Subject: Foldable camera quadcopter for our online shop

Hello,

We sell toys and hobby gifts online and want a foldable camera quadcopter for teenagers and first-time pilots. It should send 720p video to a phone, hold its height, and show by its lights which way it faces. The camera must tilt down by hand by at least 40 degrees. Expect 100,000 a year. This is an inexpensive product, so cost matters a great deal.

Folded, blades included, it must fit 145 x 145 x 80 mm. Ready to fly it should weigh 155 g. Work to a 3.7 V supply, an average of 22 W in flight and 0.13 hours (just under eight minutes) per charge. It flies indoors and outdoors in dry weather, in a breeze of up to 2 m/s.

Most of our returns are parcel damage and first-day crashes. Customers will lift it by one rotor's mounting, so 5 N in any direction there, when unfolded, must leave no damage. It must survive a 0.8 m drop in its carton. Unfolding must need no tools, and a broken blade must be replaceable with a small screwdriver. We will sell propeller guards separately, so leave a place to attach them.

We ship with the battery disconnected. Customers must be able to change it without tools and charge it from any 5 V micro-USB lead.

The maker is a plastic toy moulder. Its tools open and close in one straight line, without side-moving cores, and assembly is by hand with screwdrivers and small presses.

Regards,
Product manager

## Design

**Why it has to fold**

At 155 g each rotor carries 0.155 × 9.81 / 4 = 0.38 N. The packed size and the 22 W pull against each other, so I start there.

A rigid frame has no hinges to break. But if everything must stay inside 145 mm, two rotors side by side can be at most about 72 mm across. Ideal hover power goes as one over diameter. For four 147 mm rotors it is 4.7 W (0.38 N × 3.06 m/s × 4); for 72 mm ones it is 9.5 W. If a third of the battery's power ends as useful air power, the small rotors need about 28 W and the large ones 14 W. The large rotors win, so arms and blades must both fold.

The rotor axes stand 196 mm apart sideways and 156 mm lengthwise, which leaves about 9 mm between the front and rear discs. Arms that fold downward lose at once: an 85 mm arm hanging from the body breaks the 80 mm height. Mine swing on upright pivots. The front arms are 85 mm long and turn back 118°; the rear ones are 66.5 mm and turn forward 111°.

If all four lay at one height, the folded front pod would land on the rear hinge, since their centres come within 11 mm. So the front pods sit 13 mm higher and pass 1 mm above the rear lugs. The front arms fold first. Folded, the craft is about 130 × 123 × 73 mm.

**Turning a large rotor with a small motor**

With a tenth more mass allowed for, I estimate 4.2 mN·m at about 4,550 rpm per rotor in hover. An 8.5 × 20 mm coreless brushed motor costs little, but gives only about 0.63 mN·m per ampere: (3.7 − 2.3 × 0.58) V over 3,770 rad/s. That is 0.9 mN·m at 1.5 A, so direct drive is out. A 9-tooth pinion and a 54-tooth wheel, module 0.3, give 6 to 1. Less a tenth in the mesh, the rotor gets 4.9 mN·m continuously and 7.5 mN·m at 2.3 A.

Such small teeth need a true centre distance, here 9.45 mm. If the pod's cap carried one bearing, every cap joint would shift it. I put the motor's seat and both bearings in the arm's own moulding, so the cap, which covers the gears and stops the motor's top, does not affect it. The 3 mm shaft runs in two sintered bronze bushes, 11.4 mm between centres. At 5,900 rpm the surface speed is 0.93 m/s, so ball bearings would only add cost. The shaft is stainless steel, cold headed, and its head takes the thrust under the lower bush. Wheel and pinion are acetal, for low friction without grease.

Each blade is moulded in polypropylene, which bends in a crash where a stiffer plastic would chip. It turns on a 3.6 mm pivot between an ABS hub and clamp plate, and spinning pulls it straight. Three screws release the plate, so a customer can change blades without disturbing the shaft.

**Hinges that survive being picked up**

Each arm turns on a 5.6 mm post of the lower shell. A boss from the canopy or upper shell stands inside the post, and one screw from below draws them together. A screw clamping the arm directly would make its friction depend on the assembler's wrist. Instead an O-ring, squeezed by a quarter, presses the arm on its seat with an estimated 20 N. That resists rocking up to about 20 N × 3.85 mm = 77 mN·m. Full thrust less the pod's weight gives about 0.5 N × 85 mm = 43 mN·m.

With 5 N down on a front pod the moment is at most 425 N·mm. The post's hollow section has a modulus of 15.5 mm³, so it sees about 27 MPa even if the boss inside gives no help. ABS yields near 40 MPa.

An acetal leaf clicks into one of two notches in each arm's hub. The rotor's reaction on the hinge is at most 7.5 mN·m, so handling sets the holding force; I aim for about 3 N at the pod. Solid shoulders stop the arm. The front one lies only 8.7 mm from the pivot, because it must fit under the canopy, and 5 N sideways puts at least 5 × 85 / 8.7 = 49 N on it. The rear heel reaches 14 mm and is better off.

The wires could run through a hollow pivot, but then their plugs would have to go on afterwards. I lay them, plugs fitted, in an open groove round the post. Folding winds up about 9 mm (118° at 4.4 mm radius), which a loop in the body gives. Front arms carry four wires, rear arms two. A screwed cover closes each channel and holds up the motor.

**Battery, boards and camera**

One 800 mAh pouch cell holds 2.96 Wh. It sits in an ABS case that slides in from the tail, with a latch tongue under the finger grip, so the pinch that pulls it also frees it. A loose pouch on a lead would be cheaper, but exposes the soft cell to children. A rib on the lid refuses it upside down. The micro-USB socket is in the case's tail.

The flight board lies above the battery on four screws, with a barometer under open-cell foam for height hold. With its 0.01 ohm shunt, a blocked motor would draw 3.7 / 0.59 = 6.3 A through 3 A plugs, so the controller limits each motor to 3 A. All four then take 12 A, plus about 0.5 A for the electronics, within the 15 A protection board and contacts.

The 720p module tilts 45° on trunnions, held by two rubber rings. A servo would add mass that I don't have. White lamps in the nose and front pods and a red one at the tail show the heading.

**Moulding and putting it together**

At 100,000 a year every plastic piece earns a mould. Shells and arms are ABS with walls of 1.1 to 1.2 mm and 0.5 to 1° of draft; lamp windows are polycarbonate. With no side-moving cores, each undercut needs an opening behind it: the battery bay's lips are formed through the belly. The battery's latch has no undercut.

The arms are built first. Camera, nose and video board go into the lower shell, then the arms, rear ones first, each kept on its post by its O-ring. Detents, flight board and plugs follow. No wire goes to canopy or upper shell, so both simply drop on and are screwed from below. Hubs, blades and battery come last. To change a motor, the tops come off, the arm is unplugged, its detent is pulled off and it lifts from its post; two screws then open its cover, and the motor comes out downward with its plug on.

**Check against the brief**

- Folded size: met, 130 × 123 × 73 mm with blades laid in, against 145 × 145 × 80 mm. The blades have no folded stop, so the carton's insert must hold them.
- Mass of 155 g: missed. My sum of the pieces is about 172 g, to be confirmed on the scales. I see no cheap way to save 17 g: the walls are already thin, and a smaller cell could not give 22 W for 0.13 h. Before release I need your answer: would you accept 172 g?
- 22 W and 0.13 h at 3.7 V: to be tested. At 172 g I expect about 18 W in hover, or 2.3 of the 2.96 Wh in 0.13 h. At 22 W it would be 2.86 Wh, which leaves almost no reserve. If a discharge at 22 W ends early, the cell must grow, and the mass with it.
- Breeze of 2 m/s: to be tested. The extra mass costs reserve: I estimate full thrust at 1.7 times weight on a full cell and 1.4 at 3.7 V, so climb fades as the cell empties.
- 5 N on a pod: to be tested. The front open stop is the weak spot; I estimate that it starts to yield near 20 N sideways.
- Carton drop: to be tested with the real packing.
- First-day crashes: not shown. The blades bend, but what arms, hinges and legs withstand must be found by crashing samples, and whatever breaks first made stronger.
- Camera tilt: met, 45° against at least 40°. Heading shown by lights: met. Video and height hold: provided, to be tested in flight.
- Unfolding and battery change without tools, blade change with a screwdriver: met.
- Battery disconnected for shipping: met by drawing it out. Nothing else fully isolates the motors.
- Micro-USB charging: met from a 5 V charger that gives 0.5 A or more; to be tested from a 0.5 A computer port. Charging at 0.55 A would overload that port by a tenth, so a 3 kΩ setting resistor on the charging board holds the current to 1,200 V / 3,000 Ω = 0.4 A. The charger is linear and draws hardly more than it gives, which leaves the port almost 0.1 A to spare. A full charge takes at least 0.8 / 0.4 = 2 hours.
- Guards: each arm has a 2.2 mm peg hole; the grip is to be tested.
- Straight-opening tools: the shapes are drawn for them; the toolmaker still has to confirm.
- Assembly with screwdrivers and small presses: missed. The battery's lid is welded ultrasonically, and its cell and the flight board's parts are soldered. Battery and board must be bought in complete, and the lamps and video board with their leads on, or the maker asked to add that equipment.
- Cost: not costed. The 44 screws are the assembly time I would attack first.

design.py (build123d, millimetres) builds the pieces and their assembly, and ends with product, the parts list, where each made piece names the folder of its shop programs. Its other words: bodies: what moves as one, the first standing still; joins: how the copies of a body hold; joints: a tree, each at 0 in the pose drawn; after: joints that move first; holds_by: the pair that keeps a setting, or hand, or load; stops: copies that meet at the end of a range; couples: gears, screws, belts and cables; cables: drawn only; order: each copy with the way it comes from, and how far; show: about six seconds of the product at work; comes_out: pulls right out; bends: pressed aside as the other moves; limbs: a latch, tab or flap that bends as part of its piece; yearly: how many are made in a year; spec: the ratings, loads, sizes and flows of such a product; drives: what moves each axis; tools: tool points with their payload; balances: it walks, flies, swims or balances. Part 1 of 3:

FILE: design.py
"""Folding camera quadcopter: four geared brushed rotors on folding arms, moulded shells, slide-in battery."""

import functools
import math

from build123d import *


# Layout. The nose points to -y; left and right are as seen from the front.
ROTOR_X, ROTOR_Y = 98, 78
FRONT_Z, REAR_Z = 28, 15  # undersides of the pods
FRONT_ANGLE, REAR_ANGLE = 35, 30  # open arms, from sideways
FRONT_ARM, REAR_ARM = 85, 66.5  # hinge to rotor axis
FRONT_FOLD, REAR_FOLD = 118, 111  # they fold to 130 x 123
FRONT_ROTOR, REAR_ROTOR = -50.5, 58.5
WALL, THIN, RIB = 1.2, 1.1, 1.4
DRAFT, FINE = 1, 0.5  # degrees
PLAY = 0.2

# Pod and arm: the origin is on the rotor axis, under the cup; x points to the hinge.
POD_R, CUP_H, CAP_SHOULDER, CAP_TOP, CAP_TOP_R = 14, 17.5, 26.5, 31, 10
BLOCK_END, BLOCK_W = 28.3, 13
BEAM_W, BEAM_Z0, BEAM_Z1 = 11.5, 0.4, 9.4
VENT_W, VENT_IN, VENT_OUT = 3.4, 6, 12.7
CAP_LEDGE, BULGE_R = 0.6, 5.9
COLLAR_D, COLLAR_TOP = 5.4, 32.3
GUARD_HOLE_X, GUARD_HOLE_D = 19.6, 2.2
FOOT_TOP, FOOT_TIP = (-12.4, -3.5, 11), (-8.5, -3.8, 10)  # from x, to x, width
WINDOW_ANGLE, WINDOW_H, WINDOW_PROUD = 55, 5.4, 0.5

# Rotor: heights are above the pod's underside.
STEM_D, STEM_Z, HUB_Z, HUB_TOP, CLAMP_Z, CLAMP_SEAT, CLAMP_TOP = 5.2, 32.9, 36.4, 37.9, 41.7, 43.3, 43.8
PIVOT_R, HUB_W, PIVOT_D, PIVOT_UP, EYE_D = 7.3, 9, 3.6, 0.3, 8.4
BLADE_Z, EYE_H = 38, 3.6
BLADE_EDGE = 0.3  # land of the trailing edge
BLADE_POLES = [(0, 0, 0), (0, 0, 0.3), (0.15, 0.55, 0.75), (0.5, 2.4, 0.45), (0.95, 0.15, 0.5), (1, 0, 0)]  # each side of the section: shares of chord, camber and thickness
# Blade sections from its pivot: x, leading edge y and z, trailing edge y and z, thickness, camber.
BLADE_ROOT = [(1.5, 4.3, 2.1, -3.9, 1.5, 2.6, 0.1), (4.8, 4.8, 2.2, -5.8, 0.4, 2.1, 0.4), (14.7, 5.1, 2.1, -12.3, -4.9, 1.5, 1.2)]
BLADE_SPAN = [BLADE_ROOT[-1], (32, 5.7, 1.5, -8.9, -3.2, 1.3, 1.0), (50, 6.3, 0.8, -5.4, -1.7, 1.1, 0.7), (67.5, 6.9, 0.1, -2.1, -0.7, 0.9, 0.4)]
BLADE_TIP = 65.6

# Body
BELLY_Z, SEAM_Z, NOSE_Z = 11, 24.6, 25
TUB_X, TUB_FRONT, TUB_SLOPE, TUB_CORNER, TAIL_X, TAIL_Y = 22, -27, 5, 46, 17.5, 58
NOSE_X, NOSE_Y, WING_X, WING_FRONT, WING_REAR, PANEL_END = 17.6, -53.2, 32.2, -43.3, -9.4, -41.8
LUG_W, LUG_TOP, LUG_LENGTH = 19.6, 27, 30
LEG_X, LEG_Y, LEG_TOP, LEG_TIP = 23.7, -33.8, 7.2, 5.4
LAMP_X, LAMP_Y, LAMP_Z, LAMP_W, LAMP_H, LENS_D = 25.4, -50, 32.5, 8.6, 7.6, 5
CANOPY_Z, CANOPY_EDGE, CANOPY_REAR, CANOPY_PEAK, LIP_Z = 37.8, 39, -20, (21.5, -8), 35.2
CANOPY_CROWN = [(-54, 39.7), (-46, 42.6), (-36, 45.0), (-21, 46.5), (-7, 46.5)]  # y and z of its creases
# Upper shell, half sections: y, then x at the seam, and (x, z) of waist, shoulder and crease.
SHELL_ROWS = [
    (-22, TUB_X, (21.8, 38), (21.5, 45.1), (17.7, 47.2)),
    (-8, TUB_X, (21.8, 38), (21.5, 44.6), (16.7, 47.4)),
    (33, TUB_X, (20.7, 37.3), (18.5, 42.6), (13.8, 45.2)),
    (TUB_CORNER, TUB_X, (17, 33.5), (12.9, 40.4), (10.6, 41.5)),
    (50, 20.5, (15.5, 32.5), (11.5, 39.6), (9.9, 40.5)),
    (TAIL_Y, TAIL_X, (14, 31), (11.3, 38.8), (9.7, 39.7)),
]
CROWN, TAIL_LEAN, ROOF_Z = 0.7, 3.7, 50  # ROOF_Z lies just above the whole body
BACK_SEAM = (32.4, 0.5, 0.3, 41)  # the line across the back: y, width, depth, z of its ends
BUTTON_Y, BUTTON_D, BUTTON_TOP, DISH_D = -9.2, 9, 48.4, 11.8
TAIL_LAMP_Y, TAIL_LAMP_W, TAIL_LAMP_L, TAIL_LAMP_TOP = 51.3, 16, 2.6, 41.6
CAMERA_Y, CAMERA_Z, CAMERA_W, CAMERA_R, CAMERA_CHIN, CAMERA_TILT = -46.2, 24.7, 10.3, 5.6, 5.2, 45
CHEEK_X, CHEEK_Z, CHEEK_FRONT, CHEEK_REAR = 9.9, 19, -51.4, -41.2

# Rotor drive
MODULE, PINION_TEETH, WHEEL_TEETH, SHIFT, BACKLASH = 0.3, 9, 54, 0.35, 0.08
CENTRES, RATIO = MODULE * (PINION_TEETH + WHEEL_TEETH) / 2, WHEEL_TEETH / PINION_TEETH
MOTOR_D, MOTOR_L, MOTOR_Z, MOTOR_SHAFT = 8.5, 20, 3, 1  # 8520 coreless motor
PINION_Z, PINION_H, WHEEL_Z, WHEEL_H = 23.4, 3.6, 24, 2.2
BUSH_D, BUSH_L, LOWER_BUSH_Z, UPPER_BUSH_Z, END_FLOAT = 5, 3, 9, 20.4, 0.3
BEARING_TOP = UPPER_BUSH_Z + BUSH_L
SHAFT_D, SHAFT_TOP, NECK_D, JOURNAL_PLAY, SHAFT_HEAD_D, SHAFT_HEAD_H = 3, 39.5, 2.6, 0.05, 4.2, 0.8
JOURNAL = (LOWER_BUSH_Z - END_FLOAT / 2, BEARING_TOP + END_FLOAT / 2)  # from the head, which takes the thrust, to the wheel's shoulder
THREAD_D, THREAD_L, TAP_DRILL, DRILL_L = 1.6, 3.2, 1.25, 4.4  # M1.6 in the shaft's end
WHEEL_HUB = (JOURNAL[1], 28)
GEAR_KNURL, WHEEL_RIM, WEB_HOLES_R, GATE_PAD = (WHEEL_HUB[0] + 0.4, WHEEL_HUB[1] - 0.4), 13, 4.6, (0, 4.6)
TIGHT, FIRM, SNUG, LIGHT = 0.06, 0.09, 0.03, 0.02  # interference: wheel and motor; detent; hub and pinion; the bushes, which head and wheel keep in
GLUE_GAP = 0.1
POD_SCREWS, POD_SEAT = [108, -108], 15.6  # angles from the arm; height of the heads
POD_SCREW_R, POD_LED_X, POD_LED_Z = 10.6, -9.2, 11.5
CHANNEL_W, CHANNEL_END, THROAT_W, POCKET_X, POCKET_W = 9.2, 10.5, 3.8, 15, BLOCK_W - 2 * THIN
COVER_T, COVER_SEAT, COVER_END, COVER_RIB_Y, THROAT_H = 1, 1.6, 5.8, 3.3, 5
HATCH_X, HATCH_H, MOTOR_BAND_Z, FLUE_W = CENTRES - MOTOR_D / 2 - 0.25, 5, 14.5, 3.4  # the opening under the motor; the band that grips it; the air slot behind it
MOTOR_RIBS = [(180, MOTOR_Z), (180, MOTOR_Z + MOTOR_L - 0.5), (40, HATCH_H), (-40, HATCH_H)]  # angle from the arm; z to which it runs from the band
OUTLETS, OUTLET_W, OUTLET_FROM = [(1.4, 11.6), (4.2, 11.2), (7, 9.8)], 1.7, 6.6  # slots in the cup's floor: x, and y of the outer end
COVER_SLOTS, COVER_SLOT_Y = [(6.8, 15), (16.5, 25)], (0.6, 2.5)  # from x, to x; from y, to y

# Hinges and detents
POST_D, POST_TOP, THRUST_D, HINGE_GAP = 5.6, 9.9, 9.8, 0.1  # the pivot post; the ring over the arm, and its gap
HINGE_RING, GLAND_D, GLAND_H = (5.5, 1), 8.2, 0.75  # an O-ring, squeezed by a quarter, holds the arm on its seat with about 20 N
HINGE_SEAT, HINGE_BOSS_Z, HINGE_BOSS_D = -0.8, 4.3, 3.4  # the pivot screw's head; where the boss from above stands in the post, and its tip
GROOVE_R, GROOVE_MOUTH = (3.85, 4.9), 42  # the wires' way round the post: its radii, and the angle at which its outer wall ends
GROOVES = {FRONT_ARM: (-1, 100, 4.3), REAR_ARM: (1, 80, 3.4)}  # flank that it runs along, how far it goes on round the other, height
DETENT_H, DETENT_UP, LEAF_Y, LEAF_L, LEAF_ROOT, LEAF_TIP = 6.2, 4, 5.9, 11, 1.9, 1.2
NOSE_R, NOSE_H, NOSE_SEAT, NOTCH_FLANK, PRELOAD = 0.7, 4.6, 5.05, 55, 0.35  # with the O-ring, about 3 N at a pod fold an arm
KEY_L, KEY_W = 4.6, 3.2
STOP_REACH, STOP_DEPTH, STOP_TOP = 8.7, 5.5, 31.5  # the block that stops an open front arm; its top under the headlight's leads
HEEL, HEEL_TOP, HEEL_ROOT = 14, 18, 6  # the heel that stops an open rear arm: its reach, the top of its tip, where its slope ends
HEEL_PLAN = [(-HEEL, 4.7), (-HEEL_ROOT, 0), (-2, 0), (-2, 9.4), (-10.2, 9.2), (-HEEL, 7)]  # its back is flush with the tail
FOLD_STOP, FOLD_PAD = 17.4, 3.6  # where a folded front arm bears on its stop, from the hinge; the pad's length
BULKHEADS = {FRONT_ARM: (FOLD_STOP + FOLD_PAD / 2, FOLD_PAD), REAR_ARM: (HEEL, RIB)}  # back an arm's wall where a stop bears: from the hinge, thickness
STOP_RIB = (-43, -17, 22.2)  # from y, to y, underside
FRONT_DETENT, REAR_DETENT = -28, 80  # where the detent's nose lies, from the open arm's axis

# Screws for plastics: diameter, head, head height, pilot hole
SMALL, LARGE = (1.4, 2.7, 1.16, 1.1), (1.7, 3.2, 1.41, 1.35)
PIVOT_SCREW_L, POD_SCREW_L, BODY_SCREW_L, HINGE_SCREW_L = 5, 5, 6, 10
HUB_SCREW, HUB_SCREW_L = (THREAD_D, 3.2, 1.3), 6  # ISO 7045
GRIP, PILOT_DEPTH = 1.2, 0.7  # floor of a screw well; depth of the socket that locates the boss
SHELL_SCREW, CANOPY_SCREW, LUG_SCREW = (7, -17.3, 36.5), (13.2, -46, 31), (15.5, -3.6, 17.3)

# Battery
CELL = (25, 45, 9)  # 902545 pouch, 3.7 V 800 mAh
PACK_X, PACK_FRONT, PACK_REAR, PACK_Z, PACK_TOP, PACK_WALL = 13.8, -8, 66.5, 12.3, 24.4, 1
CELL_Y, CONTACT_W, CONTACT_L, CONTACT_Z, BLADE_X = -0.5, 14, 5, 15, 4.5
LATCH_ROOT, LATCH_TIP, LATCH_END, LATCH_W, LATCH_T, BARB, LATCH_LIFT = 44, 56, 64, 12, 1.3, 1.1, 6
CELL_Z = PACK_Z + LATCH_T + 0.1  # on two ribs, clear of the latch
BAY_LIPS = [(9.2, 12.6, PACK_FRONT - 1.15, PACK_FRONT + 3), (12.2, 15.4, 2.5, 8.5), (12.2, 15.4, 18, 24)]  # hold the battery down: from x, to x, from y, to y
LIP_TOP, LIP_RAMP = 26.3, (2, 0.7)  # the lead-in of lips and battery: length, rise
PACK_KEY = (3.2, 4.4, 10, 1.2)  # the rib on the lid that refuses an upturned battery: from x, to x, to y, height
GRIP_RIBS = [59.6 + 2.2 * k for k in range(3)]  # y of the ridges on the battery's tail
CHARGER, CHARGER_Z, CHARGE_LAMP = (17, 19, 1), 19.8, (-5.8, 57.5)
USB = (7.5, 5, 2.5)  # micro-USB B receptacle

# Boards and what stands on them
BOARD_X, BOARD_FRONT, BOARD_REAR, BOARD_Z, BOARD_T, BOARD_HOLE, POWER_HOLE = 19, -13.8, 34.2, 27.3, 1, 2, 1.5
BOARD_TOP = BOARD_Z + BOARD_T
TONGUE_X, TONGUE_END, LED_PITCH, LED_HOLE = 3.5, 53.5, 2.54, 0.9  # the board reaches back under the tail lens
BOARD_SCREWS = [(x, y) for y in (-9, 30.5) for x in (-16.3, 16.3)]
MOTOR_SOCKETS = [(-16, -0.5, 90), (16, -0.5, 90), (-8.8, 31.2, 0), (8.8, 31.2, 180)]  # x, y, turn: front left and right, rear left and right
LAMP_SOCKETS = [(-16.2, 7, 90), (16.2, 7, 90), (-11, -10.4, 90), (11, -10.4, 90)]  # pods, headlights
VIDEO_SOCKET, POWER_PINS, BAROMETER, ANTENNA = (-16.2, 13.6, 90), (6.4, -11.4), (-13.6, 21.3), (16.6, 24.5)
MOTOR_PLUG, LAMP_PLUG, VIDEO_PLUG = (2, 2.5, 3.8, 6, 8.1), (2, 1.25, 3.2, 4.2, 5.7), (3, 1.25, 3.2, 4.2, 5.7)  # poles, pitch, width, height, mated height
SWITCH_H, PLUNGER_D, PLUNGER_TOP, BUTTON_TRAVEL, BUTTON_SEAT = 3, 2.5, 5, 0.25, 45.6
FLANGE_TOP = BUTTON_SEAT - 0.5  # free under the shell, so that no tolerance holds the switch down
VIDEO_SIZE, VIDEO_Y, VIDEO_Z, VIDEO_SCREW = (28, 15, 0.8), -29.5, 32, (11.3, -32)
RING_D, TRUNNION_D, TRUNNION_END, RING_X, RING_SQUEEZE, STOP_TAB = 3, 3.1, 8.1, 7.4, 0.2, (7.8, 2.8)
TAIL_SEAT, TAIL_LED_Y, TAIL_LED_Z, HEAD_LED_Y, LENS_PARTING = 38.7, TAIL_LAMP_Y - 0.6, 31, -43.8, 1.4
PANEL_TAB, LIP_TAB, TAB_Y = (11, 16), (4, 10), NOSE_Y + 1.8  # from x, to x; face of the lower tabs
FOAM_D, FOAM_WINDOW, FOAM_H, BAROMETER_H = 9.6, 3.6, 2, 0.95

FRONT_LEFT = Pos(-ROTOR_X, -ROTOR_Y, FRONT_Z) * Rot(0, 0, FRONT_ANGLE)
FRONT_RIGHT = Pos(ROTOR_X, -ROTOR_Y, FRONT_Z) * Rot(0, 0, 180 - FRONT_ANGLE)
REAR_LEFT = Pos(-ROTOR_X, ROTOR_Y, REAR_Z) * Rot(0, 0, -REAR_ANGLE)
REAR_RIGHT = Pos(ROTOR_X, ROTOR_Y, REAR_Z) * Rot(0, 0, 180 + REAR_ANGLE)
FRONT_HINGE = FRONT_LEFT * Pos(FRONT_ARM, 0, -FRONT_Z)  # on the floor under the left hinges, x along the open arm
REAR_HINGE = REAR_LEFT * Pos(REAR_ARM, 0, -REAR_Z)


# Features that many pieces share


def slope(angle):
    return math.tan(math.radians(angle))


def polar(r, angle):
    return r * math.cos(math.radians(angle)), r * math.sin(math.radians(angle))


def both_sides(half):
    """A whole outline from its points on the +x side."""
    return [*half, *((-x, y) for x, y in reversed(half))]


def outline(points, r=0):
    with BuildSketch() as s:
        area = sum(a[0] * b[1] - b[0] * a[1] for a, b in zip(points, [*points[1:], points[0]]))
        Polygon(*(points if area > 0 else points[::-1]), align=None)
        if r:
            fillet(s.vertices(), r)
    return s.sketch


def oblong(x0, x1, y0, y1, r=0):
    return outline([(x0, y0), (x1, y0), (x1, y1), (x0, y1)], r)


def prism(sketch, z0, z1, angle=0):
    """A sketch extruded from z0 to z1; it narrows toward z1 by the draft angle."""
    way = math.copysign(1, z1 - z0)
    with BuildPart() as p:
        extrude(Pos(0, 0, z0) * sketch, amount=abs(z1 - z0), dir=(0, 0, way))
        if angle:
            draft([f for f in p.faces() if abs(f.normal_at().Z) < 0.01], Plane((0, 0, z0), z_dir=(0, 0, way)), angle)
    return p.part


def brick(x0, x1, y0, y1, z0, z1, angle=0, r=0):
    return prism(oblong(min(x0, x1), max(x0, x1), min(y0, y1), max(y0, y1), r), z0, z1, angle)


def turned(profile, at=(0, 0), arc=360):
    """A profile of (r, z) points revolved about an upright axis."""
    with BuildPart() as p:
        revolve(Plane.XZ * outline(profile), Axis.Z, arc)
    return p.part.moved(Pos(*at))


def post(d, z0, z1, angle=FINE, at=(0, 0), lead=0):
    """A round boss or core pin of diameter d at z0 that narrows toward z1, with a lead-in chamfer at its tip."""
    tip, way = d / 2 - abs(z1 - z0) * slope(angle), math.copysign(1, z1 - z0)
    end = [(tip + lead * slope(angle), z1 - way * lead), (tip - lead, z1)] if lead else [(tip, z1)]
    return turned([(0, z0), (d / 2, z0), *end, (0, z1)], at)


def bore(d, z0, z1, angle=0, at=(0, 0), lead=0.3):
    """A hole from its mouth at z0 to its floor at z1, where it is d across, with a lead-in chamfer."""
    way = math.copysign(1, z1 - z0)
    mouth = d / 2 + abs(z1 - z0) * slope(angle)
    return turned([(0, z0), (mouth + lead, z0), (mouth, z0 + way * lead), (d / 2, z1), (0, z1)], at)


def pair(shape):
    """A feature and its mirror image on the other side of the body."""
    return [shape, shape.mirror(Plane.YZ)]


def inset(points, by):
    """An open chain of points, moved to its left by a wall's thickness."""
    ways = [(Vector(b) - Vector(a)).normalized() for a, b in zip(points, points[1:])]
    normals = [Vector(-w.Y, w.X) for w in ways]
    mitres = [(a + b) / (1 + a.dot(b)) for a, b in zip([normals[0], *normals], [*normals, normals[-1]])]
    return [(x + by * m.X, y + by * m.Y) for (x, y), m in zip(points, mitres)]


def vault(y, half, wall=0):
    """A section across the body at y: facets through the (x, z) points on both sides, and a crowned top."""
    top = half[-1][1] + CROWN
    half = inset([*half, (0, top + CROWN)], wall)[:-1]
    if wall:
        half[0] = (half[0][0], half[0][1] - 1)
    with BuildSketch(Plane.XZ.offset(-y)) as s:
        with BuildLine():
            Polyline(*((-x, z) for x, z in reversed(half)), *half)
            ThreePointArc(half[-1], (0, top - wall), (-half[-1][0], half[-1][1]))
        make_face()
    return s.sketch


def side_view(points, x0, x1):
    """An outline of (y, z) points, extruded across the body."""
    with BuildPart() as p:
        extrude(Plane.YZ.offset(x0) * outline(points), amount=x1 - x0, dir=(1, 0, 0))
    return p.part


# Outer shapes


@functools.cache
def cup_skin(foot):
    """Cup and block, drafted from the seam down; the rear ones stand on a foot."""
    lean = CUP_H * slope(DRAFT)
    with BuildPart() as p:
        add(post(2 * POD_R, CUP_H, 0, DRAFT))
        fillet(p.edges().sort_by(Axis.Z)[0], 0.9)
        add(brick(POD_R / 2, BLOCK_END + 1, -BLOCK_W / 2, BLOCK_W / 2, CUP_H, 0, FINE))
        split(bisect_by=Plane((BLOCK_END, 0, 0), z_dir=(CUP_H, 0, lean)), keep=Keep.BOTTOM)
        if foot:
            loft([Pos(0, 0, z) * oblong(x0, x1, -w / 2, w / 2, 0.8) for z, (x0, x1, w) in ((0, FOOT_TOP), (-REAR_Z, FOOT_TIP))], ruled=True)
    return p.part


def beam_skin(length):
    with BuildSketch() as plan:
        add(oblong(BLOCK_END - 1, length, -BEAM_W / 2, BEAM_W / 2))
        with Locations((length, 0)):
            Circle(BEAM_W / 2)
    with BuildPart() as p:
        add(prism(plan.sketch, BEAM_Z0, BEAM_Z1, FINE))
        fillet([e for e in p.edges().group_by(Axis.Z)[-1] if e.center().X > BLOCK_END], 0.4)
    return p.part


def cap_profile(wall=0):
    """The cap without the ledge round its shoulder."""
    fall = CAP_LEDGE * (CAP_TOP - CAP_SHOULDER) / (POD_R - 0.15 - CAP_LEDGE - CAP_TOP_R)
    points = inset([(POD_R, CUP_H - bool(wall)), (POD_R - 0.15, CAP_SHOULDER - fall), (CAP_TOP_R, CAP_TOP), (0, CAP_TOP)], wall)
    return [(0, points[0][1]), *points]


@functools.cache
def cap_skin():
    rim = POD_R - 0.15
    with BuildPart() as p:
        add(turned([(0, CUP_H), (POD_R, CUP_H), (rim, CAP_SHOULDER), (rim - CAP_LEDGE, CAP_SHOULDER), (CAP_TOP_R, CAP_TOP), (0, CAP_TOP)]))
        fillet(p.edges().filter_by(GeomType.CIRCLE).sort_by(Axis.Z)[-1], 0.6)
        add(turned([(0, CUP_H), (BULGE_R, CUP_H), (BULGE_R - 0.15, CAP_SHOULDER - 0.3), (1.5, CAP_SHOULDER + 3), (0, CAP_SHOULDER + 3)], (CENTRES, 0)))  # bulge over the motor
        add(post(COLLAR_D, CAP_TOP, COLLAR_TOP, DRAFT, lead=0.2))
    return p.part


def aerofoil(x, y0, z0, y1, z1, thick, camber):
    """A cambered blade section: a round nose, thickest ahead of the middle, and a tail that tapers to a fine edge."""
    poles = lambda side: [(y0 + (y1 - y0) * t, z0 + (z1 - z0) * t + arch * camber + side * (swell * (thick - BLADE_EDGE / 3) + t * BLADE_EDGE / 2)) for t, arch, swell in BLADE_POLES]
    with BuildSketch(Plane.YZ.offset(x)) as s:
        with BuildLine():
            back, face = Bezier(*poles(1)), Bezier(*poles(-1))
            Line(back @ 1, face @ 1)
        make_face()
    return s.sketch


@functools.cache
def blade_skin():
    with BuildSketch() as tip:
        Polygon((-10, -20), (BLADE_TIP - 9, -20), (BLADE_TIP - 9, -4.5), (BLADE_TIP - 0.6, -2.1), (BLADE_TIP + 0.4, 6.6), (BLADE_TIP - 9, 6.9), (BLADE_TIP - 9, 20), (-10, 20), align=None)
        fillet(tip.vertices().sort_by(Axis.X)[-2], 3.5)
        fillet(tip.vertices().sort_by(Axis.X)[-1], 1.5)
    with BuildPart() as p:
        loft([aerofoil(*row) for row in BLADE_SPAN])
        add(prism(tip.sketch, -10, 10), mode=Mode.INTERSECT)
        loft([aerofoil(*row) for row in BLADE_ROOT], ruled=True)
        add(turned([(0, 0), (EYE_D / 2 - 0.1, 0), (EYE_D / 2, EYE_H / 2), (EYE_D / 2 - 0.1, EYE_H), (0, EYE_H)]))
    return p.part


def hub_plan(less=0):
    with BuildSketch() as s:
        SlotCenterToCenter(2 * PIVOT_R, HUB_W - 2 * less)
    return s.sketch


def lug_plan(less=0):
    with BuildSketch() as s:
        Circle(LUG_W / 2 - less)
        add(oblong(0, LUG_LENGTH, less - LUG_W / 2, LUG_W / 2 - less))
    return s.sketch


def nose_plan(rear, less=0):
    half = inset([(0, NOSE_Y), (NOSE_X, NOSE_Y), (WING_X, WING_FRONT), (WING_X, rear)], less)[1:]
    return outline(both_sides(half))


@functools.cache
def tub_skin(wall=0):
    """The lower shell's tub and rear lugs; with a wall, the room in them."""
    top = NOSE_Z + 2 if wall else SEAM_Z
    half = inset([(0, TUB_FRONT - 1), (TUB_X, TUB_FRONT - 1), (TUB_X, TUB_CORNER), (TAIL_X, TAIL_Y), (0, TAIL_Y)], wall)[1:-1]
    with BuildPart() as p:
        add(prism(outline(both_sides(half)), top, BELLY_Z + wall, DRAFT))
        split(bisect_by=Plane((0, TUB_FRONT, NOSE_Z), z_dir=(0, NOSE_Z - BELLY_Z, TUB_SLOPE)).offset(wall), keep=Keep.TOP)
        add(pair(prism(lug_plan(wall), top, BELLY_Z + wall, DRAFT).moved(REAR_HINGE)))
    return p.part


def leg_plan(size, flute, web):
    """A square leg with a flute in its front and its back."""
    with BuildSketch() as s:
        RectangleRounded(size, size, size / 6)
        with GridLocations(0, size + web, 1, 2):
            Rectangle(flute, size, mode=Mode.SUBTRACT)
    return s.sketch


@functools.cache
def lower_skin():
    """Tub, heels, nose floor, camera cheeks and legs."""
    with BuildPart() as p:
        add([tub_skin(), *pair(prism(outline(HEEL_PLAN), SEAM_Z, BELLY_Z, DRAFT).moved(REAR_HINGE))])
        add(brick(-TUB_X, TUB_X, TUB_FRONT + 0.15, WING_REAR, SEAM_Z, NOSE_Z))
        add(prism(nose_plan(WING_REAR), NOSE_Z, NOSE_Z + WALL))
        add(brick(-CHEEK_X, CHEEK_X, CHEEK_FRONT, CHEEK_REAR, NOSE_Z, CHEEK_Z, 8, 1.5))
        with BuildPart(mode=Mode.PRIVATE) as strut:
            loft([Pos(LEG_X, LEG_Y, NOSE_Z) * leg_plan(LEG_TOP, 1.2, 2), Pos(LEG_X, LEG_Y) * leg_plan(LEG_TIP, 1.8, 1.3)], ruled=True)
        add(pair(strut.part))
    return p.part


@functools.cache
def upper_skin(wall=0):
    """The upper shell's hull and lug tops; with a wall, the room in them."""
    with BuildPart() as p:
        loft([vault(y, [(x, SEAM_Z), *facets], wall) for y, x, *facets in SHELL_ROWS], ruled=True)
        split(bisect_by=Plane((0, TAIL_Y, SEAM_Z), z_dir=(0, TAIL_LAMP_TOP - SEAM_Z, TAIL_LEAN)).offset(-wall), keep=Keep.BOTTOM)
        with BuildPart(mode=Mode.PRIVATE) as lug:
            add(prism(lug_plan(wall), SEAM_Z - bool(wall), LUG_TOP - THIN * bool(wall), DRAFT))
            if not wall:
                fillet(lug.edges().group_by(Axis.Z)[-1], 0.5)
        add(pair(lug.part.moved(REAR_HINGE)))
    return p.part


@functools.cache
def hood(wall=0):
    """The faceted roof of the nose, which canopy and nose panel share; with a wall, the room under it."""
    with BuildPart() as p:
        loft([vault(y, [(WING_X + 0.4, NOSE_Z), (WING_X + 0.1, CANOPY_EDGE), (NOSE_X, z)], wall) for y, z in CANOPY_CROWN])
    return p.part


def canopy_plan(gap=0):
    """Straight sides, a notch for the upper shell, and a scallop over each headlight."""
    peak_x, peak_y = CANOPY_PEAK
    with BuildSketch() as s:
        with BuildLine():
            Polyline((0, NOSE_Y - 0.3), (NOSE_X + gap, NOSE_Y - 0.3), (NOSE_X + gap, NOSE_Y + 1.2))
            ThreePointArc((NOSE_X + gap, NOSE_Y + 1.2), (23.6 + gap, -45.6 - gap), (WING_X + 1, WING_FRONT + 0.6 - gap))
            Polyline((WING_X + 1, WING_FRONT + 0.6 - gap), (WING_X + 1, WING_REAR + gap), (peak_x - gap, peak_y + gap), (NOSE_X + 0.2 - gap, CANOPY_REAR + gap), (0, CANOPY_REAR + gap))
            mirror(about=Plane.YZ)
        make_face()
    return s.sketch


@functools.cache
def canopy_skin():
    with BuildPart() as p:
        add(prism(canopy_plan(), LIP_Z, ROOF_Z, FINE))
        add(brick(-50, 50, NOSE_Y + 0.9, 0, NOSE_Z, CANOPY_Z), mode=Mode.SUBTRACT)
        add(hood(), mode=Mode.INTERSECT)
    return p.part


def lamp_block():
    """The housing of a headlight, drafted toward the front."""
    face = oblong(LAMP_X - LAMP_W / 2, LAMP_X + LAMP_W / 2, LAMP_Z - LAMP_H / 2, LAMP_Z + LAMP_H / 2, 0.8)
    return Plane.XZ * prism(face, -LAMP_Y, -WING_FRONT - 0.5, -2)


@functools.cache
def camera_skin():
    """A drum about the tilt axis with a square chin; the lens looks along -y."""
    with BuildPart() as p:
        with BuildSketch(Plane.YZ):
            with BuildLine():
                ThreePointArc((0, CAMERA_R), polar(CAMERA_R, 135), (-CAMERA_R, 0))
                Polyline((-CAMERA_R, 0), (-CAMERA_R, 0.1 - CAMERA_CHIN), (0, -CAMERA_CHIN), (2, 0.05 - CAMERA_CHIN), (2, CAMERA_R - 0.05), (0, CAMERA_R))
            make_face()
        extrude(amount=CAMERA_W / 2, both=True)
        add(Plane.XZ * brick(-CAMERA_W / 2, CAMERA_W / 2, -9, 9, -2, 9, FINE), mode=Mode.INTERSECT)
        add(Plane.XZ * turned([(0, 4), (3.6, 4), (3.5, CAMERA_R + 0.5), (2.8, CAMERA_R + 0.5), (2.7, CAMERA_R + 0.9), (0, CAMERA_R + 0.9)]))  # lens rings
    return p.part


# Screw wells and bosses


def well_tube(at, floor, seat, screw):
    """The tube round a sunk screw, standing on a floor."""
    top = seat + GRIP + PILOT_DEPTH
    return post(screw[1] + 2.8 + 2 * (top - floor) * slope(FINE), floor, top, FINE, at)


def well_bore(at, mouth, seat, screw):
    """The way in for screw and driver, and the hole for the shank."""
    d, head = screw[:2]
    wide = head / 2 + 0.3
    return turned([(0, mouth), (wide + (seat - mouth) * slope(FINE), mouth), (wide, seat), (d / 2 + 0.1, seat), (d / 2 + 0.1, seat + GRIP), (0, seat + GRIP)], at)


def well_socket(at, seat, screw):
    """The socket in the tube's top that locates the other piece's boss."""
    return bore(screw[0] + 2.05, seat + GRIP + PILOT_DEPTH, seat + GRIP, 0, at, 0.25)


def hanging_boss(at, roof, seat, screw, tip=None):
    return post((tip or screw[0] + 1.9) + 2 * (roof - seat - GRIP) * slope(DRAFT), roof, seat + GRIP, DRAFT, at, 0.2)


def pilot(at, mouth, floor, screw):
    return bore(screw[3], mouth, floor, 0, at, 0.2)


def mirrored(x, y, *_):
    return [(-x, y), (x, y)]


LUG_SCREW_AT = (REAR_HINGE * Pos(*LUG_SCREW[:2])).position
SHELL_WELLS = [(at, SHELL_SCREW[2]) for at in mirrored(*SHELL_SCREW)] + [(at, LUG_SCREW[2]) for at in mirrored(-LUG_SCREW_AT.X, LUG_SCREW_AT.Y)]
CANOPY_WELLS = [(at, CANOPY_SCREW[2]) for at in mirrored(*CANOPY_SCREW)]
POD_WELLS = [polar(POD_SCREW_R, a) for a in POD_SCREWS]


# Arms


def throat_start(length):
    """Where an arm's wires come together, at its bulkhead."""
    return length - BULKHEADS[length][0]


def cover_screws(length):
    return [(BLOCK_END + 4, 0), (throat_start(length) - 10, 0)]


def arm_room(foot):
    """What is hollowed from above: cup and foot."""
    with BuildPart() as p:
        add(post(2 * (POD_R - THIN), CUP_H, THIN, DRAFT))
        if foot:
            loft([Pos(0, 0, z) * oblong(x0 + THIN, x1 - THIN, THIN - w / 2, w / 2 - THIN, 0.4) for z, (x0, x1, w) in ((THIN, FOOT_TOP), (THIN - REAR_Z, FOOT_TIP))], ruled=True)
    return p.part


def motor_hatch(less=0):
    """The opening under motor and block, through which the motor goes in with its plug on."""
    return oblong(HATCH_X + less, BLOCK_END - THIN - less, less - POCKET_W / 2, POCKET_W / 2 - less, 0.5)


def motor_way():
    """The room round the motor: it is gripped by a band at the cup's rim, and its flanks stand free in the air."""
    grip, free = (MOTOR_D - TIGHT) / 2, MOTOR_D / 2 + 0.25
    with BuildPart() as p:
        add(turned([(0, 0), (free + 0.05, 0), (free - 0.08, MOTOR_BAND_Z), (grip, MOTOR_BAND_Z + 0.4), (grip, CUP_H), (0, CUP_H)], (CENTRES, 0)))
        add(prism(motor_hatch(), 0, HATCH_H, DRAFT * 0.6))
        with BuildPart(mode=Mode.PRIVATE) as flanks:
            add(post(POCKET_W + 0.3, HATCH_H, MOTOR_BAND_Z, at=(CENTRES, 0)))
            add(brick(HATCH_X + 0.1, CENTRES + 3, 0.06 - POCKET_W / 2, POCKET_W / 2 - 0.06, HATCH_H, MOTOR_BAND_Z, FINE), mode=Mode.INTERSECT)
        add(flanks.part)
        add(brick(CENTRES, POCKET_X + 1, -FLUE_W / 2, FLUE_W / 2, 0, MOTOR_BAND_Z, FINE))
    return p.part


def wire_groove(length):
    """Open from below, it leads the wires round the pivot; they wind on its inner wall as the arm folds."""
    (side, reach, top), (inner, outer) = GROOVES[length], GROOVE_R
    lean = top * slope(FINE)
    ring = lambda r: [(inner, 0), (r, 0), (r - lean, top), (inner + lean, top)]
    with BuildPart() as p:
        add(Rot(0, 0, GROOVE_MOUTH - 1) * turned(ring(outer), arc=181 - GROOVE_MOUTH))
        add(Rot(0, 0, -reach) * turned(ring(BEAM_W / 2 + 1), arc=reach + GROOVE_MOUTH))
        add(prism(outline([(-8, 0), (-8, THROAT_W / 2 - 0.2), polar(outer - 0.05, 130), polar(inner + 0.3, 130), polar(inner + 0.3, 155), (-inner - 0.5, 0)]), 0, top, FINE))
    return (p.part if side > 0 else p.part.mirror(Plane.XZ)).moved(Pos(length, 0))


def hinge_bore(length):
    """Drafted like the post that it turns on."""
    r, floor = (POST_D + PLAY) / 2, BEAM_Z1 + HINGE_GAP - GLAND_H
    root = r + (floor - BEAM_Z0) * slope(FINE)
    return turned([(0, 0), (root + 0.3, 0), (root + 0.3, BEAM_Z0), (root, BEAM_Z0 + 0.3), (r, floor), (0, floor)], (length, 0))


@functools.cache
def wire_ways(length):
    """What is hollowed from below: the motor's room, block, channel, and the way round the pivot. Every wire is laid in, none is threaded."""
    with BuildPart() as p:
        add(motor_way())
        add(brick(POCKET_X, BLOCK_END - THIN, -POCKET_W / 2, POCKET_W / 2, 0, CUP_H - THIN, DRAFT * 0.6, 0.5))
        add(brick(BLOCK_END - 3, length - CHANNEL_END, -CHANNEL_W / 2, CHANNEL_W / 2, 0, BEAM_Z1 - THIN, FINE))
        roof = THROAT_H if length == FRONT_ARM else BEAM_Z1 - THIN - 0.5  # a front arm is solid above its wires, where the open stop bears
        add(brick(length - CHANNEL_END - 1, length - GROOVE_R[0] - 0.6, -THROAT_W / 2, THROAT_W / 2, 0, roof, FINE))
        start, end = throat_start(length), throat_start(length) + BULKHEADS[length][1]
        add(brick(start, end, -BEAM_W / 2, BEAM_W / 2, BEAM_Z1, BEAM_Z0 + COVER_T, FINE), mode=Mode.SUBTRACT)
        add(brick(start - 1, end + 1, -THROAT_W / 2, THROAT_W / 2, 0, THROAT_H, DRAFT))
        add(wire_groove(length))
    return p.part


def shaft_way():
    """The bearing post's bore from below: the way in for the shaft, the lower bush's seat, and the gap between the bushes."""
    seat, top = (BUSH_D - LIGHT) / 2, LOWER_BUSH_Z + BUSH_L
    return turned([(0, 0), (seat + 0.5, 0), (seat + 0.25, 0.3), (seat + 0.15, LOWER_BUSH_Z - 0.3), (seat, LOWER_BUSH_Z), (seat, top), (seat - 0.45, top), (seat - 0.55, UPPER_BUSH_Z), (0, UPPER_BUSH_Z)])


def window():
    """The opening in a front cup for its diffuser."""
    return Rot(0, 0, 180 - WINDOW_ANGLE) * turned([(POD_R - 1.6, CUP_H - WINDOW_H), (POD_R + 1, CUP_H - WINDOW_H), (POD_R + 1, CUP_H), (POD_R - 1.6, CUP_H)], arc=2 * WINDOW_ANGLE)


def motor_rib(angle, end):
    """A crush rib with a straight crest, drafted flanks and a lead-in; at three angles they keep the can from rocking."""
    r, way = (MOTOR_D - LIGHT) / 2, math.copysign(1, CUP_H - end)
    section = lambda z, crest: Pos(0, 0, z) * outline([(r, -crest), (r + 0.6, -crest - 0.35), (r + 0.6, crest + 0.35), (r, crest)])
    with BuildPart() as p:
        loft([section(end, 0.1), section(CUP_H, 0.3)], ruled=True)
        add(turned([(0, end), (r + 0.25, end), (r - 0.05, end + way), (0, end + way)]), mode=Mode.SUBTRACT)
    return p.part.moved(Pos(CENTRES, 0) * Rot(0, 0, angle))


@functools.cache
def left_arm(front):
    length, notches = (FRONT_ARM, (FRONT_DETENT, FRONT_DETENT + FRONT_FOLD)) if front else (REAR_ARM, (REAR_DETENT, REAR_DETENT - REAR_FOLD))
    motor = (CENTRES, 0)
    with BuildPart() as p:
        add([cup_skin(not front), beam_skin(length)])
        add(arm_room(not front), mode=Mode.SUBTRACT)
        # One moulding holds both bushes and the motor, so that the gears keep their distance
        add(post(BUSH_D + 2.7, THIN, BEARING_TOP))
        add(post(POCKET_W - 0.35, MOTOR_BAND_Z, CUP_H, at=motor))
        add([brick(2, HATCH_X + 0.3, -3.1, 3.1, THIN, CUP_H, FINE), brick(2, HATCH_X - 0.15, -0.9, 0.9, CUP_H, MOTOR_Z + MOTOR_L - 0.5, FINE)])
        add([well_tube(at, THIN, POD_SEAT, SMALL) for at in POD_WELLS])
        add([shaft_way(), bore(BUSH_D - LIGHT, BEARING_TOP, UPPER_BUSH_Z, lead=0.2), wire_ways(length)], mode=Mode.SUBTRACT)
        add([motor_rib(*rib) for rib in MOTOR_RIBS])
        add([well_bore(at, 0, POD_SEAT, SMALL) for at in POD_WELLS] + [well_socket(at, POD_SEAT, SMALL) for at in POD_WELLS], mode=Mode.SUBTRACT)
        add(bore(GUARD_HOLE_D, CUP_H, CUP_H - THIN, at=(GUARD_HOLE_X, 0), lead=0.2), mode=Mode.SUBTRACT)  # takes a propeller guard's peg
        for at in cover_screws(length):
            add(hanging_boss(at, BEAM_Z1 - THIN, COVER_SEAT, SMALL))
            add(bore(SMALL[3] - 0.05, COVER_SEAT + GRIP, COVER_SEAT + POD_SCREW_L + 0.6, 0.7, at, 0.2), mode=Mode.SUBTRACT)
        # Hinge: its bore, the O-ring's gland, and a notch for the open and one for the folded arm
        add([hinge_bore(length), post(GLAND_D, BEAM_Z1, BEAM_Z1 + HINGE_GAP - GLAND_H, DRAFT, (length, 0))], mode=Mode.SUBTRACT)
        apex = NOSE_SEAT + NOSE_R - NOSE_R / math.cos(math.radians(NOTCH_FLANK))
        vee = outline([(apex, 0), (apex + 3, -3 / slope(NOTCH_FLANK)), (apex + 3, 3 / slope(NOTCH_FLANK))], 0.45)
        side, _, groove = GROOVES[length]
        for angle in notches:
            floor = groove + THIN if side * angle > GROOVE_MOUTH else groove
            add(Pos(length, 0) * Rot(0, 0, angle) * prism(vee, BEAM_Z1, floor, FINE), mode=Mode.SUBTRACT)
        # Air enters the cap's vents, passes down the motor's flanks and leaves by the floor and the cover
        add([brick(x - OUTLET_W / 2, x + OUTLET_W / 2, s * OUTLET_FROM, s * y, THIN, 0, r=0.7) for x, y in OUTLETS for s in (-1, 1)], mode=Mode.SUBTRACT)
        if front:
            add(window(), mode=Mode.SUBTRACT)
        else:
            add(post(1.6, BEAM_Z0, BEAM_Z1 - 0.5, at=(length, 0.2 - BEAM_W / 2)))  # rib on the hinge
    return p.part


def make_front_arm_left():
    return left_arm(True)


def make_front_arm_right():
    with BuildPart() as p:
        mirror(left_arm(True), about=Plane.XZ)
    return p.part


def make_rear_arm_left():
    return left_arm(False)


def make_rear_arm_right():
    with BuildPart() as p:
        mirror(left_arm(False), about=Plane.XZ)
    return p.part


def channel_cover(length):
    """Closes the wire channel and the motor's hatch from below; its two ribs keep the motor up."""
    gap = 0.15
    with BuildSketch() as plan:
        add(motor_hatch(gap))
        add(oblong(BLOCK_END - 3, length - CHANNEL_END - gap, gap - CHANNEL_W / 2, CHANNEL_W / 2 - gap, 0.3))
        add(oblong(length - CHANNEL_END - 1, length - COVER_END, gap + 0.1 - THROAT_W / 2, THROAT_W / 2 - gap - 0.1, 0.3))
        add([oblong(*span, *sorted(s * y for y in COVER_SLOT_Y), 0.7) for span in COVER_SLOTS for s in (-1, 1)], mode=Mode.SUBTRACT)
    with BuildPart() as p:
        add(prism(plan.sketch, BEAM_Z0, BEAM_Z0 + COVER_T))
        add([brick(CENTRES - 2, BLOCK_END + 7, y - THIN / 2, y + THIN / 2, BEAM_Z0 + COVER_T, MOTOR_Z, DRAFT) for y in (-COVER_RIB_Y, COVER_RIB_Y)])
        add([post(d, BEAM_Z0 + COVER_T, COVER_SEAT + GRIP, DRAFT, at, 0.3) for d, at in zip((2 * COVER_RIB_Y, 5.3), cover_screws(length))])
        add([well_bore(at, BEAM_Z0, COVER_SEAT, SMALL) for at in cover_screws(length)], mode=Mode.SUBTRACT)
    return p.part


def make_front_cover():
    return channel_cover(FRONT_ARM)


def make_rear_cover():
    return channel_cover(REAR_ARM)


def cap_room():
    with BuildPart() as p:
        add(turned(cap_profile(THIN)))
        add(bore(2 * (BULGE_R - WALL), CUP_H, MOTOR_Z + MOTOR_L + PLAY, FINE, (CENTRES, 0), 0.1))
    return p.part


def cap_vents():
    slot = brick(VENT_IN, VENT_OUT, -VENT_W / 2, VENT_W / 2, CAP_TOP, CAP_SHOULDER - 0.2, DRAFT, 1.1)
    return [Rot(0, 0, 90 * k) * slot for k in range(4)]


def make_pod_cap():
    with BuildPart() as p:
        add(cap_skin())
        add(cap_room(), mode=Mode.SUBTRACT)
        add(bore(NECK_D + 0.7, CAP_TOP - THIN, COLLAR_TOP), mode=Mode.SUBTRACT)
        with BuildPart(mode=Mode.PRIVATE) as inner:
            add([hanging_boss(at, CAP_TOP, POD_SEAT, SMALL) for at in POD_WELLS])
            add([Rot(0, 0, a) * brick(POD_SCREW_R, POD_R, -1.1, 1.1, CAP_TOP, CUP_H, FINE) for a in POD_SCREWS])
            add([brick(CENTRES + 2.3, POD_R, y, y + 1.2, CAP_TOP, MOTOR_Z + MOTOR_L, FINE) for y in (VENT_W / 2 + 0.05, -VENT_W / 2 - 1.25)])  # the motor is pushed up to these
            add(turned([(r, z if z > CUP_H else POD_SEAT) for r, z in cap_profile(THIN / 2)]), mode=Mode.INTERSECT)
        add(inner.part)
        add([pilot(at, POD_SEAT + GRIP, POD_SEAT + POD_SCREW_L + 4, SMALL) for at in POD_WELLS], mode=Mode.SUBTRACT)
        add(cap_vents(), mode=Mode.SUBTRACT)
    return p.part


def make_diffuser():
    """A milky strip in the front cup. Its back flange lies behind cup and cap, and a socket holds its LED."""
    low, mid, back = CUP_H - WINDOW_H + 0.05, CUP_H - WINDOW_H / 2, POD_R - THIN - 0.15
    strip = [(back - 0.5, low), (POD_R + WINDOW_PROUD - 0.4, low), (POD_R + WINDOW_PROUD, low + 0.6), (POD_R + WINDOW_PROUD, CUP_H - 0.65), (POD_R + WINDOW_PROUD - 0.4, CUP_H - 0.05), (back - 0.5, CUP_H - 0.05)]
    flange = [(back - 1, low - 1.2), (back - 0.05, low - 1.2), (back, mid), (back - 0.05, CUP_H + 1.2), (back - 1, CUP_H + 1.2), (back - 1.05, mid)]
    with BuildPart() as p:
        for profile, angle in ((strip, WINDOW_ANGLE - 0.3), (flange, WINDOW_ANGLE - 6)):
            add(Rot(0, 0, 180 - angle) * turned(profile, arc=2 * angle))
        add(turned([(0, POD_LED_Z + 1), (2.7, POD_LED_Z + 1), (2.75, mid), (2.7, CUP_H + 0.5), (0, CUP_H + 0.5)], (POD_LED_X, 0)))
        add(led_socket((POD_LED_X, 0), POD_LED_Z + 1), mode=Mode.SUBTRACT)
    return p.part


def led_socket(at, mouth):
    """A 3 mm LED (T-1) is glued in up to its flange."""
    r = 3.06 / 2
    return turned([(0, mouth), (r + 0.2, mouth), (r, mouth + 0.2), (r, mouth + 2.9), (r - 0.28, mouth + 3.8), (0.7, mouth + 4.3), (0, mouth + 4.3)], at)


KEY_X, KEY_Y = LEAF_L + THIN + KEY_L / 2, LEAF_Y + LEAF_ROOT / 2


def key_plan(more=0):
    return oblong(KEY_X - KEY_L / 2 - more, KEY_X + KEY_L / 2 + more, KEY_Y - KEY_W / 2 - more, KEY_Y + KEY_W / 2 + more, 0.6 + more)


def make_detent():
    """A tapered acetal leaf on a keyed eye, drawn free; the origin is on the hinge's axis. Turned over, it serves the other side."""
    tip, half = NOSE_SEAT - PRELOAD, NOSE_H / 2
    with BuildSketch() as plan:
        add([outline([(-NOSE_R - 0.1, LEAF_Y), (LEAF_L + 0.5, LEAF_Y), (LEAF_L + 0.5, LEAF_Y + LEAF_ROOT), (-NOSE_R - 0.1, LEAF_Y + LEAF_TIP)]), key_plan(THIN)])
    with BuildSketch() as nose:
        add(oblong(-NOSE_R, NOSE_R, tip + NOSE_R, LEAF_Y + 0.5))
        with Locations((0, tip + NOSE_R)):
            Circle(NOSE_R)
    with BuildPart() as p:
        for way in (1, -1):
            add([prism(plan.sketch, 0, way * DETENT_H / 2, FINE), prism(nose.sketch, 0, way * half, FINE)])
            add(prism(key_plan(-FIRM / 2), 0, way * DETENT_H / 2, -FINE), mode=Mode.SUBTRACT)
            add(side_view([(tip - 0.2, way * (half - 1)), (tip + 0.6, way * half), (tip - 0.2, way * half)], -1, 1), mode=Mode.SUBTRACT)  # lead-in
    return p.part


# Rotor drive


def involute_gear(teeth, shift, thinner=0):
    """A 20 degree spur gear with a tooth gap on +x."""
    pitch, pressure = MODULE * teeth / 2, math.radians(20)
    base, tip, root = pitch * math.cos(pressure), pitch + MODULE * (1 + shift), pitch - MODULE * (1.25 - shift)
    involute = lambda a: math.tan(a) - a
    half = lambda r: math.degrees((MODULE * (math.pi / 2 + 2 * shift * math.tan(pressure)) - thinner) / (2 * pitch) + involute(pressure) - involute(math.acos(min(base / r, 1))))
    radii, step = (max(base, root), (max(base, root) + tip) / 2, tip), 360 / teeth
    with BuildSketch() as s:
        with BuildLine():
            for centre in ((k + 0.5) * step for k in range(teeth)):
                for side in (-1, 1):
                    ThreePointArc(*(polar(r, centre + side * half(r)) for r in radii))
                    if root < base:
                        Line(polar(root, centre + side * half(base)), polar(base, centre + side * half(base)))
                Line(polar(tip, centre - half(tip)), polar(tip, centre + half(tip)))
                Line(polar(root, centre + half(root)), polar(root, centre + step - half(root)))
        make_face()
    return s.sketch

def make_main_gear():
    (low, high), r = WHEEL_HUB, NECK_D / 2
    with BuildPart() as p:
        extrude(Pos(0, 0, WHEEL_Z) * involute_gear(WHEEL_TEETH, -SHIFT, BACKLASH), amount=WHEEL_H, dir=(0, 0, 1))
        for z, way in ((WHEEL_Z, 1), (WHEEL_Z + WHEEL_H, -1)):
            add(post(WHEEL_RIM, z, z + way * 0.55, 20), mode=Mode.SUBTRACT)
        add(turned([(0, low), (r + 1.05, low), (r + 1.25, low + 0.3), (r + 1.3, WHEEL_Z + WHEEL_H / 2), (r + 1.25, high - 0.3), (r + 0.95, high), (0, high)]))
        with Locations((0, 0, WHEEL_Z + WHEEL_H / 2)), PolarLocations(WEB_HOLES_R, 6):
            Cylinder(1.1, WHEEL_H, mode=Mode.SUBTRACT)
        add(post(1.4, WHEEL_Z + WHEEL_H / 2, high, 3, GATE_PAD))
        add(bore(NECK_D - TIGHT, low, high, lead=0.1), mode=Mode.SUBTRACT)
    return p.part


def shaft_profile(d):
    """Head, journal of diameter d, and neck."""
    (low, high), head, neck = JOURNAL, SHAFT_HEAD_D / 2, NECK_D / 2
    foot = low - SHAFT_HEAD_H
    return [(0, foot), (head - 0.2, foot), (head, foot + 0.2), (head, low), (d / 2, low), (d / 2, high - 0.1), (neck, high), (neck, SHAFT_TOP - 0.3), (neck - 0.15, SHAFT_TOP), (0, SHAFT_TOP)]


def make_rotor_shaft():
    """Its head takes the thrust under the lower bush. The journal is ground; the neck is knurled for wheel and hub, and tapped for the hub's screw."""
    with BuildPart() as p:
        add(turned(shaft_profile(SHAFT_D - JOURNAL_PLAY)))
        floor, drill = SHAFT_TOP - DRILL_L, TAP_DRILL / 2
        add([post(THREAD_D, SHAFT_TOP, SHAFT_TOP - THREAD_L, 0), turned([(0, SHAFT_TOP), (drill, SHAFT_TOP), (drill, floor), (0, floor - drill / slope(59))])], mode=Mode.SUBTRACT)
    return p.part


PIVOT_PLACES = mirrored(PIVOT_R, 0)


def make_hub():
    """The knurl turns it, and the centre screw draws it on to the shaft's end against the thrust."""
    with BuildPart() as p:
        add(prism(hub_plan(), HUB_TOP, HUB_Z, 3))
        add(turned([(0, STEM_Z), (STEM_D / 2 - 0.1, STEM_Z), (STEM_D / 2, HUB_Z - 1), (STEM_D / 2 + 0.9, HUB_Z), (0, HUB_Z)]))
        add(post(STEM_D, HUB_TOP, CLAMP_Z))
        add([post(PIVOT_D, HUB_TOP, CLAMP_Z + PIVOT_UP, FINE, at, 0.2) for at in PIVOT_PLACES])
        add([pilot(at, CLAMP_Z + PIVOT_UP, CLAMP_SEAT - PIVOT_SCREW_L - 0.55, LARGE) for at in PIVOT_PLACES], mode=Mode.SUBTRACT)
        r = (NECK_D - SNUG) / 2
        add(turned([(0, STEM_Z), (r + 0.35, STEM_Z), (r + 0.05, STEM_Z + 0.3), (r, SHAFT_TOP - 3), (r, SHAFT_TOP), (0, SHAFT_TOP)]), mode=Mode.SUBTRACT)
        add(bore(THREAD_D + 0.1, CLAMP_Z, SHAFT_TOP, lead=0.2), mode=Mode.SUBTRACT)
    return p.part


def make_clamp_plate():
    """A rimmed plate with three bosses on a rib; the hub's pivots locate it."""
    floor = CLAMP_Z + 1
    with BuildPart() as p:
        add(prism(hub_plan(), CLAMP_Z, CLAMP_TOP, 2))
        fillet(p.edges().group_by(Axis.Z)[-1], 0.3)
        add(prism(hub_plan(1), CLAMP_TOP, floor, 5), mode=Mode.SUBTRACT)
        add([post(4.8, floor, CLAMP_SEAT, 30, at) for at in (*PIVOT_PLACES, (0, 0))])
        add(brick(-PIVOT_R, PIVOT_R, -0.5, 0.5, floor, CLAMP_SEAT - 0.2))
        add([post(PIVOT_D + 0.1, CLAMP_Z, CLAMP_Z + PIVOT_UP, 5, at) for at in PIVOT_PLACES], mode=Mode.SUBTRACT)
        with Locations((0, 0, CLAMP_SEAT)), GridLocations(PIVOT_R, 0, 3, 1):
            Hole(LARGE[0] / 2 + 0.1)
    return p.part


@functools.cache
def make_blade_ccw():
    """For the rotors that turn anticlockwise, seen from above; the origin is on its pivot."""
    with BuildPart() as p:
        add(blade_skin())
        r = (PIVOT_D + PLAY) / 2
        add(turned([(0, 0), (r + 0.3, 0), (r, 0.3), (r, EYE_H / 2), (r + 0.02, EYE_H), (0, EYE_H)]), mode=Mode.SUBTRACT)
    return p.part


def make_blade_cw():
    with BuildPart() as p:
        mirror(make_blade_ccw(), about=Plane.XZ)
    return p.part


# Body


def pivot_post(base):
    """Runs right through an arm whose pod's underside is at base; its socket takes the boss from above."""
    with BuildPart() as p:
        add(post(POST_D + 2 * (BEAM_Z1 - BEAM_Z0) * slope(FINE), base + BEAM_Z0, base + POST_TOP, lead=0.25))
        add(bore(HINGE_BOSS_D + 0.1, base + POST_TOP, base + HINGE_BOSS_Z, DRAFT, lead=0.1), mode=Mode.SUBTRACT)
    return p.part


def pivot_well(base, mouth):
    """The way in for a pivot's screw, and its hole up the post."""
    seat = base + HINGE_SEAT
    with BuildPart() as p:
        add([well_bore((0, 0), mouth, seat, LARGE), post(LARGE[0] + 0.3, seat, base + HINGE_BOSS_Z)])
    return p.part


def top_bearing(base, roof):
    """Over a hinge: the ring that squeezes the O-ring, and the boss that the pivot's screw draws down into the post."""
    face = base + BEAM_Z1 + HINGE_GAP
    with BuildPart() as p:
        add(post(THRUST_D, roof, face, DRAFT))
        add(bore(POST_D + PLAY, face, roof, FINE, lead=0.1), mode=Mode.SUBTRACT)
        add(hanging_boss((0, 0), roof, base + HINGE_BOSS_Z - GRIP, LARGE, HINGE_BOSS_D))
    return p.part


def pivot_pilot(base):
    return pilot((0, 0), base + HINGE_BOSS_Z, base + HINGE_SEAT + HINGE_SCREW_L + 0.8, LARGE)


def key_post(floor, z):
    """Carries a detent, whose underside is at z; a low rib ties it to the hinge's seat."""
    with BuildPart() as p:
        add(prism(key_plan(0.5), floor, z, FINE))
        add(prism(key_plan(DETENT_H / 2 * slope(FINE)), z, z + DETENT_H, FINE))
        chamfer(p.edges().group_by(Axis.Z)[-1], 0.3)
        add(brick(2, KEY_X, KEY_Y - RIB, KEY_Y, floor, z - DETENT_UP + BEAM_Z0 - PLAY, FINE))
    return p.part


def detent_keeper(key, z, roof):
    """Hangs over a detent's eye and keeps it on its key."""
    return post(2.6, roof, z + DETENT_UP + DETENT_H + PLAY, DRAFT, (KEY_X, KEY_Y + KEY_W / 2)).moved(key)


FRONT_KEY, REAR_KEY = FRONT_HINGE * Rot(0, 0, FRONT_DETENT - 90), REAR_HINGE * Rot(0, 0, REAR_DETENT - 90)
FLOOR_Z, DECK_Z, BAY_X = BELLY_Z + WALL, NOSE_Z + WALL, PACK_X + PLAY
FRONT_SEAT, REAR_SEAT = FRONT_Z + BEAM_Z0 - PLAY, REAR_Z + BEAM_Z0 - PLAY
CAMERA_GAP, CAMERA_HOLE_REAR = CAMERA_W / 2 + PLAY, CAMERA_Y + 6.3
HINGES = [(FRONT_HINGE, FRONT_Z, STOP_RIB[2]), (REAR_HINGE, REAR_Z, BELLY_Z)]  # place, underside of its pod, mouth of its screw's well


def under_lip(x0, x1, y0, y1):
    """The room under a lip of the battery bay, down through the belly; it rises toward the tail."""
    length, rise = LIP_RAMP
    x1, y0 = min(x1 + 0.2, BAY_X + 0.3), max(y0 - 0.2, PACK_FRONT - 0.15)
    with BuildPart() as p:
        add(side_view([(y0, BELLY_Z), (y1 + 1, BELLY_Z), (y1 + 1, SEAM_Z + rise), (y1, SEAM_Z + rise), (y1 - length, SEAM_Z), (y0, SEAM_Z)], x0 - 1, x1 + 1))
        add(brick(x0 - 0.2, x1, y0, y1 + 0.3, BELLY_Z, LIP_TOP, FINE), mode=Mode.INTERSECT)
    return p.part


def belly_hollows():
    """What the lower shell's outside half forms: the recesses under the lugs, screw wells, vents, the latch window and the undersides of the bay's lips."""
    with BuildSketch() as recess:
        add(lug_plan(1.5))
        add(Rot(0, 0, REAR_FOLD) * oblong(-40, 40, -40, -BEAM_W / 2), mode=Mode.SUBTRACT)
        add(oblong(-LUG_W, 1.5, 0, LUG_W), mode=Mode.SUBTRACT)  # solid from the open stop to the pivot
        Circle(3.4, mode=Mode.SUBTRACT)
    return [
        *(side for face in recess.faces() for side in pair(prism(face, BELLY_Z, REAR_SEAT - RIB, DRAFT).moved(REAR_HINGE))),
        *(well_bore(at, BELLY_Z, seat, LARGE) for at, seat in SHELL_WELLS),
        *(well_bore(at, NOSE_Z, seat, LARGE) for at, seat in CANOPY_WELLS),
        *(brick(x - 0.8, x + 0.8, 0, 18, BELLY_Z, FLOOR_Z, 3, 0.7) for x in range(-8, 9, 4)),
        brick(-LATCH_W / 2 - 0.5, LATCH_W / 2 + 0.5, LATCH_TIP - 6.5, LATCH_TIP + PLAY, BELLY_Z, FLOOR_Z),
        *(side for lip in BAY_LIPS for side in pair(under_lip(*lip))),
        *(side for hinge, base, mouth in HINGES for side in pair(pivot_well(base, mouth).moved(hinge))),
    ]
